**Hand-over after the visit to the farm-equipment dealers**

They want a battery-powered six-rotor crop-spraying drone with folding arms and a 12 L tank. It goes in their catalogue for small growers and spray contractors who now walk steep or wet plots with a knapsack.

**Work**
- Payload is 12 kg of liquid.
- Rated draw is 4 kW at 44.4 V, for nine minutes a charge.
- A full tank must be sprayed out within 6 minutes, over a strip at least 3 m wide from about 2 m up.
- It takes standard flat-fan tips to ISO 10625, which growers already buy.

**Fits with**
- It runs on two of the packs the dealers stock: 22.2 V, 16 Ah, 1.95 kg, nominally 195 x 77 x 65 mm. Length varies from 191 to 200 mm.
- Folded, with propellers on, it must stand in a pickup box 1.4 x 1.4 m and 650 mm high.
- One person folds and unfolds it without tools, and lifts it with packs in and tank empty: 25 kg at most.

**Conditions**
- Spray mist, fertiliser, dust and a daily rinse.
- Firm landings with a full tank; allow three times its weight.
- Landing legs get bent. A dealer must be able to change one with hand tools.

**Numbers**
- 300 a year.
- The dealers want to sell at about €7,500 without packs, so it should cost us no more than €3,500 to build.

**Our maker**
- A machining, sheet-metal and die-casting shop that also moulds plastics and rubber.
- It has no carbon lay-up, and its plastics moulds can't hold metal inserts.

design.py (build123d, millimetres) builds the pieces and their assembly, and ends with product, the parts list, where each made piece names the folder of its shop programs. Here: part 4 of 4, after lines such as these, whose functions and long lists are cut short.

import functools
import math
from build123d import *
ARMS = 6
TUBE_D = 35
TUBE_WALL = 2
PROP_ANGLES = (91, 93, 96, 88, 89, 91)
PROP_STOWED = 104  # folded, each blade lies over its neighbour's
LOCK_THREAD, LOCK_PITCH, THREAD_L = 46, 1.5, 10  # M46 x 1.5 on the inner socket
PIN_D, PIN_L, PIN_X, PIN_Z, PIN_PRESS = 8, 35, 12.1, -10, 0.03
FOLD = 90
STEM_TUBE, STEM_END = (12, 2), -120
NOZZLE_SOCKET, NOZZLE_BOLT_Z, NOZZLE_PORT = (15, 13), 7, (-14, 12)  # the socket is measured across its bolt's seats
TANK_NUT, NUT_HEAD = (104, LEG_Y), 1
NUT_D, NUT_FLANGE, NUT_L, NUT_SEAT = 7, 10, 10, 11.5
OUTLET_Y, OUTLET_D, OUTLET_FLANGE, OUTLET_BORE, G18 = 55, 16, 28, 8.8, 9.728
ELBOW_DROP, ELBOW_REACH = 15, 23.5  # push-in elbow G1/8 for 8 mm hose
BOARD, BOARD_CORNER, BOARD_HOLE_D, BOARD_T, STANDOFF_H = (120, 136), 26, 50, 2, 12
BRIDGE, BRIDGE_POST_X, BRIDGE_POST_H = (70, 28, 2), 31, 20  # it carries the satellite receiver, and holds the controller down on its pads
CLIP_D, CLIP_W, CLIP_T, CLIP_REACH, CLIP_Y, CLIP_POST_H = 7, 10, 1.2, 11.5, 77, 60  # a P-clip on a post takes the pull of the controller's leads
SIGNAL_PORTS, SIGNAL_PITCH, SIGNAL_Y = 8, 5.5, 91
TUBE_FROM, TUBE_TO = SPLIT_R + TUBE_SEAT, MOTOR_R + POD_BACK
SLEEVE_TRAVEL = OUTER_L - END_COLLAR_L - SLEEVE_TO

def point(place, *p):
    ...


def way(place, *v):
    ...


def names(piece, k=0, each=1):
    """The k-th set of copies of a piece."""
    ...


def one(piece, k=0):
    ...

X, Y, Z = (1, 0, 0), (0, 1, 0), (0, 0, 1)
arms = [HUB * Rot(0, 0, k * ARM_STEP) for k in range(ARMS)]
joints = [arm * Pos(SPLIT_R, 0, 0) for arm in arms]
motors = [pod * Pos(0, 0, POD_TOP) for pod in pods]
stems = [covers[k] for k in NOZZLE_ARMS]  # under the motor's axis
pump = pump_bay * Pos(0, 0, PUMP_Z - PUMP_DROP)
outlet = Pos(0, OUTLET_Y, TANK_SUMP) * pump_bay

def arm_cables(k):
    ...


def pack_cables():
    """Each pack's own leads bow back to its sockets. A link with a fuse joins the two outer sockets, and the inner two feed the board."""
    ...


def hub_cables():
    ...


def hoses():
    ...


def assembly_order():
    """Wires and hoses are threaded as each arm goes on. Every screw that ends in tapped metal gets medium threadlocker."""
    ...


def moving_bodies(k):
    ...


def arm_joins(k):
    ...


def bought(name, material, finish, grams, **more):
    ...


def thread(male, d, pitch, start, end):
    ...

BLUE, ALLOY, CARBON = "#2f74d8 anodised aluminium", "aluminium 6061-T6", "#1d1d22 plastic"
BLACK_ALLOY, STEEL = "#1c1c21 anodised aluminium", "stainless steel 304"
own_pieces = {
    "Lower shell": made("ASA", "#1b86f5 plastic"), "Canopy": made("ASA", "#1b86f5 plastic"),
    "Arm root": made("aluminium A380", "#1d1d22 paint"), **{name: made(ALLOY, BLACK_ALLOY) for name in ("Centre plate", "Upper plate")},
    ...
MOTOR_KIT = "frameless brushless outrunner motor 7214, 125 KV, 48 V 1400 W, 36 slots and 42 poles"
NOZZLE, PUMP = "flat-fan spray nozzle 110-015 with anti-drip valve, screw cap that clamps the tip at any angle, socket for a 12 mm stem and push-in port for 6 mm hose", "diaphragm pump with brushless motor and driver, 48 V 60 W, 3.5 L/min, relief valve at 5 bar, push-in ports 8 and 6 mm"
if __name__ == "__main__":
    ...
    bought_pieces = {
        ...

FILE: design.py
        "Hinge pin": bought(f"hardened dowel pin {PIN_D} m6 x {PIN_L}, stainless, ISO 8734", "stainless steel 420", "stainless steel", 13.5),
        "Return cord": bought("elastic shock cord 3 mm, 190 long between its knots when free; 18 N as fitted, 20 N folded", "rubber NR", "black fabric", 1.6, flexible=True),
        "Wave washer": bought("wave spring washer for bearing 6801, 20.6 x 17.6 x 0.3, 30 N", "stainless spring steel 301", "stainless steel", 0.2, flexible=True),
        "Arm tube": bought(f"roll-wrapped carbon tube {TUBE_D} x {TUBE_WALL}, {TUBE_TO - TUBE_FROM} long", "carbon fibre", CARBON, 80),
        "Hose grommet": bought("open rubber grommet, bore 8, for a 12 mm hole in 2 mm", "rubber EPDM", "black rubber", 1, flexible=True),
        "Floor grommet": bought("open rubber grommet, bore 28, for a 35 mm hole in 2 mm", "rubber EPDM", "black rubber", 5, flexible=True),
        "Root rivet": bought("sealed blind rivet 3.2 x 9.5, aluminium, grip 3.5 to 5", "aluminium", "aluminium", 0.4, set=True), "Pod rivet": bought("sealed blind rivet 3.2 x 11, aluminium, grip 5 to 6.5", "aluminium", "aluminium", 0.5, set=True),
        "Tank insert": bought("flanged heat-set insert M5 x 11, knurled, stainless", STEEL, "stainless steel", 1.9, threads=[thread(False, 5, 0.8, (0, 0, NUT_HEAD), (0, 0, -NUT_L))]),
        "Tray spacer": bought("aluminium round spacer M5 x 5, plain, outside 10", "aluminium", "aluminium", 0.8), **{name: bought("large washer ISO7093 M3, 9 x 0.8, stainless", STEEL, "stainless steel", 0.35) for name in ("Socket washer", "Fuse washer")},
        **{name: bought(f"{metal} spacer M{d} x {high}, hexagonal, tapped at both ends", metal, metal, grams, threads=[thread(False, d, pitch, (0, 0, z), (0, 0, high / 2)) for z in (0, high)])
           for name, metal, d, pitch, high, grams in (("Standoff", "brass", 3, 0.5, STANDOFF_H, 2.1), ("Bridge post", "brass", 3, 0.5, BRIDGE_POST_H, 3.5), ("Clip post", "aluminium", 4, 0.7, CLIP_POST_H, 5.5))},
        "Lead clip": bought("nylon P-clip 7 mm, 10 wide, M4, black", "PA6", "black plastic", 0.7, flexible=True),
        "Stator": bought(MOTOR_KIT, "electrical steel", "copper", 235), "Magnet ring": bought(MOTOR_KIT, "steel", "#17171b paint", 92),
        "Right propeller": bought("carbon propeller 26 x 8.5 inch, clockwise", "carbon fibre", CARBON, 85), "Left propeller": bought("carbon propeller 26 x 8.5 inch, anticlockwise", "carbon fibre", CARBON, 85),
        "Speed controller": bought("potted brushless speed controller, 80 A (100 A for 10 s), 52.2 V, with 5 V lamp output", "aluminium", "black plastic", 85),
        "Nozzle body": bought(NOZZLE, "PP", "black plastic", 24), "Nozzle cap": bought(NOZZLE, "acetal (POM)", "#12935f plastic", 7),
        **{name: bought("cable tie 2.5 x 160, black, weatherproof", "PA6", "black plastic", 0.4, flexible=True) for name in ("Leg tie", "Pump lead tie", "Bung tie", "Grip tie", "Cord tie")},
        "Skid plug": bought("ribbed tube plug for 18 x 2 tube", "LDPE", "black plastic", 1.5), "Strainer": bought("filler basket strainer for a 64 mm neck, 80 mesh", "PP", "white plastic", 14),
        "Vent valve": bought("duckbill and umbrella vent valve for a 6 mm hole, opens inward at 5 mbar and outward at 30", "rubber FKM", "black rubber", 0.4, flexible=True),
        "Outlet elbow": bought("push-in elbow G1/8 for 8 mm hose", "acetal (POM)", "black plastic", 9, threads=[thread(True, G18, 0.907, (0, 0, 0), (0, 0, 6))]),
        "Hose tee": bought("push-in tee for 6 mm hose, with fixing eyes", "acetal (POM)", "black plastic", 9), "Flow meter": bought("turbine flow meter with push-in ports for 6 mm hose, 0.3 to 6 L/min, 5 V", "acetal (POM)", "black plastic", 28),
        "Pump": bought(PUMP, "PP", "black plastic", 300), "Pump rotor": bought(PUMP, STEEL, "stainless steel", 90), "Saddle": bought("pipe saddle clip 18 mm, stainless", STEEL, "stainless steel", 9),
        "Pack": bought("lithium polymer pack 6S 22.2 V 16000 mAh 25C, with 6 AWG leads, balance lead and thermistor", "lithium polymer", "#15181f plastic", 1950),
        "Pack pad": bought("self-adhesive EPDM sponge strip 15 x 8, 150 long", "foam", "black rubber", 2.3),
        "Strap": bought("hook-and-loop battery strap 20 x 2, 500 long", "fabric", "black fabric", 12, flexible=True),
        **{f"{colour} {half}": bought(f"AS250 anti-spark {half}, {colour.lower()}, 250 A, for 6 AWG", "PA6", finish, 11) for colour, finish in (("Black", "black plastic"), ("Red", "#c8202c plastic")) for half in ("plug", "socket")},
        "Link fuse": bought("sealed slow-blow fuse block 250 A, 58 V DC, with two ears, for 6 AWG", "PA6", "black plastic", 60),
        "Balance plug": bought("seven-pole balance plug", "PA6", "white plastic", 2), "Arm plug": bought("XT60 plug and board socket, 60 A", "PA6", "yellow plastic", 8), "Small plug": bought("XT30 plug and board socket, 30 A", "PA6", "yellow plastic", 3),
        "Feed plug": bought("XT60 plug and socket, sealed, 60 A", "PA6", "yellow plastic", 8), "Phase plug": bought("MR60 three-pole plug and socket, sealed, 60 A", "PA6", "yellow plastic", 10),
        **{name: bought("keyed three-pole signal plug and socket, sealed, 2 A", "PA6", "black plastic", 0.8) for name in ("Signal plug", "Lamp plug", "Port plug")},
        "Damping pad": bought("double-sided foam damping pad 18 x 26 x 3", "foam", "grey rubber", 0.4), "Corner pad": bought("double-sided foam damping pad 18 x 15 x 2", "foam", "grey rubber", 0.2),
        "Flight controller": bought("crop-spraying flight controller with inertial sensors and barometer, 5 V 3 W", "aluminium", "#33343a paint", 60),
        "Satellite receiver": bought("satellite receiver with compass, 5 V 0.5 W", "ABS", "black plastic", 25), "Radio receiver": bought("2.4 GHz radio receiver with telemetry, 5 V 1 W", "ABS", "black plastic", 14),
        "Power module": bought("power module, 12 to 60 V in, 5 V 3 A out, with fuse and voltage sensor", "aluminium", "#33343a paint", 25),
    }
    UNLOCKED = SLEEVE_TRAVEL / LOCK_PITCH * 360
    every = range(1, ARMS + 1)
    product = {
        "name": "Six-rotor 12 L crop sprayer",
        "yearly": 300,
        "pieces": {**{name: {"folder": name.lower().replace(" ", "_"), **piece} for name, piece in own_pieces.items()}, **bought_pieces},
        "bodies": {"frame": ["Lower shell-1"], **{name: copies for k in range(ARMS) for name, copies in moving_bodies(k).items()}, "pump shaft": ["Pump rotor-1"]},
        "joins": [
            *(join for k in range(ARMS) for join in arm_joins(k)), ["Grommet-1", "Centre plate-1", "snap"], ["Outlet-1", "Tank-1", "weld"], ["Filler neck-1", "Tank-1", "weld"], ["Strainer-1", "Filler neck-1", "rests"],
            ["Vent valve-1", "Tank cap-1", "snap"], ["Grommet-2", "Upper plate-1", "snap"], ["Floor grommet-1", "Lower shell-1", "snap"],
            *([one("Leg socket", k), one("Leg flange", k), "weld"] for k in range(4)), *([one("Tank hanger", hanger), one("Leg", hanger), "clamp"] for hanger in range(4)),
            *([one(piece, k), one("Skid", (0, 1, 1, 0)[k]), "press"] for k in range(4) for piece in ("Skid sleeve", "Skid plug")), *([nut, "Tank-1", "press"] for nut in names("Tank insert", 0, 12)),
            *([clip, "Cross brace-1", "clamp"] for clip in names("Saddle", 0, 2)),
            *([band, held, "tie"] for band in names("Strap", 0, 2) for held in ("Pack-1", "Pack-2", "Pack tray-1")),  # the straps close by hook and loop
            ["Leg tie-1", "Leg-1", "tie"], ["Leg tie-1", "Hose tee-2", "tie"], ["Leg tie-2", "Leg-4", "tie"], ["Leg tie-2", "Hose tee-3", "tie"], ["Pump lead tie-1", "Leg-1", "tie"],
            *([plug, "Power board-1", "solder"] for plug in names("Small plug", 0, 2)), *([plug, "Flight controller-1", "solder"] for plug in names("Port plug", 0, SIGNAL_PORTS)),
            *([half, socket, "clamp"] for half in ("Socket holder-1", "Socket cap-1") for colour in ("Black", "Red") for socket in names(f"{colour} socket", 0, 2)),
            *([one(f"{colour} plug", k), one(f"{colour} socket", k), "press"] for colour in ("Black", "Red") for k in range(2)), *([pad, "Pack tray-1", "glue"] for pad in names("Pack pad", 0, 3)),
            *([pad, "Upper plate-1", "glue"] for pad in names("Damping pad", 0, 2)), *([pad, "Bridge-1", "glue"] for pad in names("Damping pad", 1, 2)),
            *([pad, held, "glue"] for pad in names("Corner pad", 0, 4) for held in ("Upper plate-1", "Flight controller-1")),
            *([unit + "-1", one("Damping pad", k), "glue"] for k, unit in enumerate(("Power module", "Radio receiver", "Flight controller", "Satellite receiver"))),
        ],
        "joints": [
            *(joint for k, n in enumerate(every) for joint in (
                {"name": f"fold {n}", "type": "hinge", "on": "frame", "moves": f"arm {n}", "at": point(joints[k], PIN_X, 0, PIN_Z), "axis": way(arms[k], *Y), "range": [0, FOLD], "after": {f"lock {n}.turn": UNLOCKED},
                 "holds_by": [one("Lock sleeve", k), one("Inner socket", k)]},
                {"name": f"lock {n}", "type": "turn-slide", "on": f"arm {n}", "moves": f"sleeve {n}", "at": point(joints[k], 0, 0, 0), "axis": way(arms[k], *X), "range": {"slide": [0, SLEEVE_TRAVEL], "turn": [0, UNLOCKED]}},
                {"name": f"rotor {n}", "type": "hinge", "on": f"arm {n}", "moves": f"rotor {n}", "at": point(motors[k], 0, 0, 0), "axis": list(Z)})),
            {"name": "pump", "type": "hinge", "on": "frame", "moves": "pump shaft", "at": point(pump, 0, 0, 0), "axis": list(X)},
        ],
        "stops": [{"joint": f"fold {n}", "at": angle, "between": [f"Outer socket-{n}", f"Inner socket-{n}"]} for n in every for angle in (0, FOLD)]
        + [{"joint": f"lock {n}.slide", "at": place, "between": [f"Lock sleeve-{n}", f"{stop}-{n}"]} for n in every for place, stop in ((0, "Outer socket"), (SLEEVE_TRAVEL, "End collar"))],
        "couples": [{"follows": f"lock {n}.slide", "drive": f"lock {n}.turn", "ratio": LOCK_PITCH / 360, "between": [f"Lock sleeve-{n}", f"Inner socket-{n}"]} for n in every],
        # 125 rpm/V gives 0.076 N m/A: 30 A rated, 60 A peak, 5550 rpm at 44.4 V
        "drives": [*({"joint": f"rotor {n}", "by": [f"Stator-{n}", f"Magnet ring-{n}"], "rated": 2.3, "peak": 4.5, "speed": 33300} for n in every),
                   {"joint": "pump", "by": ["Pump-1", "Pump rotor-1"], "rated": 0.15, "peak": 0.3, "speed": 18000}],
        "tools": [{"on": "Tank-1", "at": [0, 0, 200], "payload_kg": 12}],
        "balances": True,
        # 44.4 V rail: two 6S packs of 16000 mAh in series, by AS250 plugs in fixed sockets, a link with a sealed 250 A slow fuse, and a 6 AWG pair to the power board: 96 A in loaded hover, 194 A at full thrust.
        #   Either pack fits either pair of sockets, and neither can charge the other. With one pack out, no current flows: pulling its plugs isolates the machine.
        #   The radio disarms it. The flight controller arms only above 49 V, so not with a flown pack, and lands when the power module reads a low voltage.
        #   Each speed controller: a 60 A fuse of its own on the board, an XT60 at each end of a 12 AWG pair through its arm, 16 A in hover, 32 A at full thrust.
        #   Each stator: an MR60 and three 12 AWG phase wires. Its 60 A peak flows at part speed, so that the rail gives less: 6 x 45 A at the most, for the second of a spin-up.
        #   Pump driver: fused XT30 and a two-core lead, 1.4 A. Power module: fused XT30 and a pair, 0.3 A.
        # 5 V rail: power module, 3 A, to the flight controller, and from there by the grey leads to radio and satellite receivers and flow meter.
        #   The flight controller reaches each speed controller and the pump driver by a grey signal lead. Each lamp takes 5 V, 40 mA, from its speed controller.
        # Liquid: strainer in the filler, tank, outlet, pump, flow meter, tee, a hose up each front leg, tee, a hose through each of four arms, nozzle; every fan is set across the track.
        # Air: each bell draws it through the pod's side slots, roof and the motor's base, up between the coils, and throws it out at its rim.
        "cables": [*(c for k in range(ARMS) for c in arm_cables(k)), *pack_cables(), *hub_cables(), *hoses()],
        "order": assembly_order(),
        "show": [
            {"move": {**{f"lock {n}.turn": UNLOCKED for n in every}, **{f"rotor {n}": PROP_STOWED - angle for n, angle in zip(every, PROP_ANGLES)}}, "seconds": 0.7},
            {"move": {f"fold {n}": FOLD for n in every}, "seconds": 1},
            {"move": {f"fold {n}": 0 for n in every}, "seconds": 1},
            {"move": {f"lock {n}.turn": 0 for n in every}, "seconds": 0.7},
            {"light": True, "seconds": 0.2},
            {"move": {**{f"rotor {n}": -2160 if n % 2 else 2160 for n in every}, "pump": 2160}, "seconds": 3, "steady": True},
        ],
        "carries": [{"on": ["Tank-1"], "newtons": 120}],
        "spec": {"grams": 18000, "size": [None, None, 550], "volts": 44.4, "watts": 4000, "run_hours": 0.15,
                 "loads": [{"in": "Tank-1", "bar": 0.05}],  # its liquid, and the 30 mbar at which the vent opens
                 "flows": [{"of": "water", "bar": 0.05, "in": point(outlet, 0, 0, 1), "out": point(outlet, ELBOW_REACH - 2, 0, -12 - ELBOW_DROP), "bore": 5},
                           {"of": "water", "bar": 3, "in": point(stems[0], NOZZLE_PORT[0], 0, STEM_END + NOZZLE_PORT[1] - 2), "out": point(stems[0], 0, 0, STEM_END - 60), "bore": 1}]},
    }
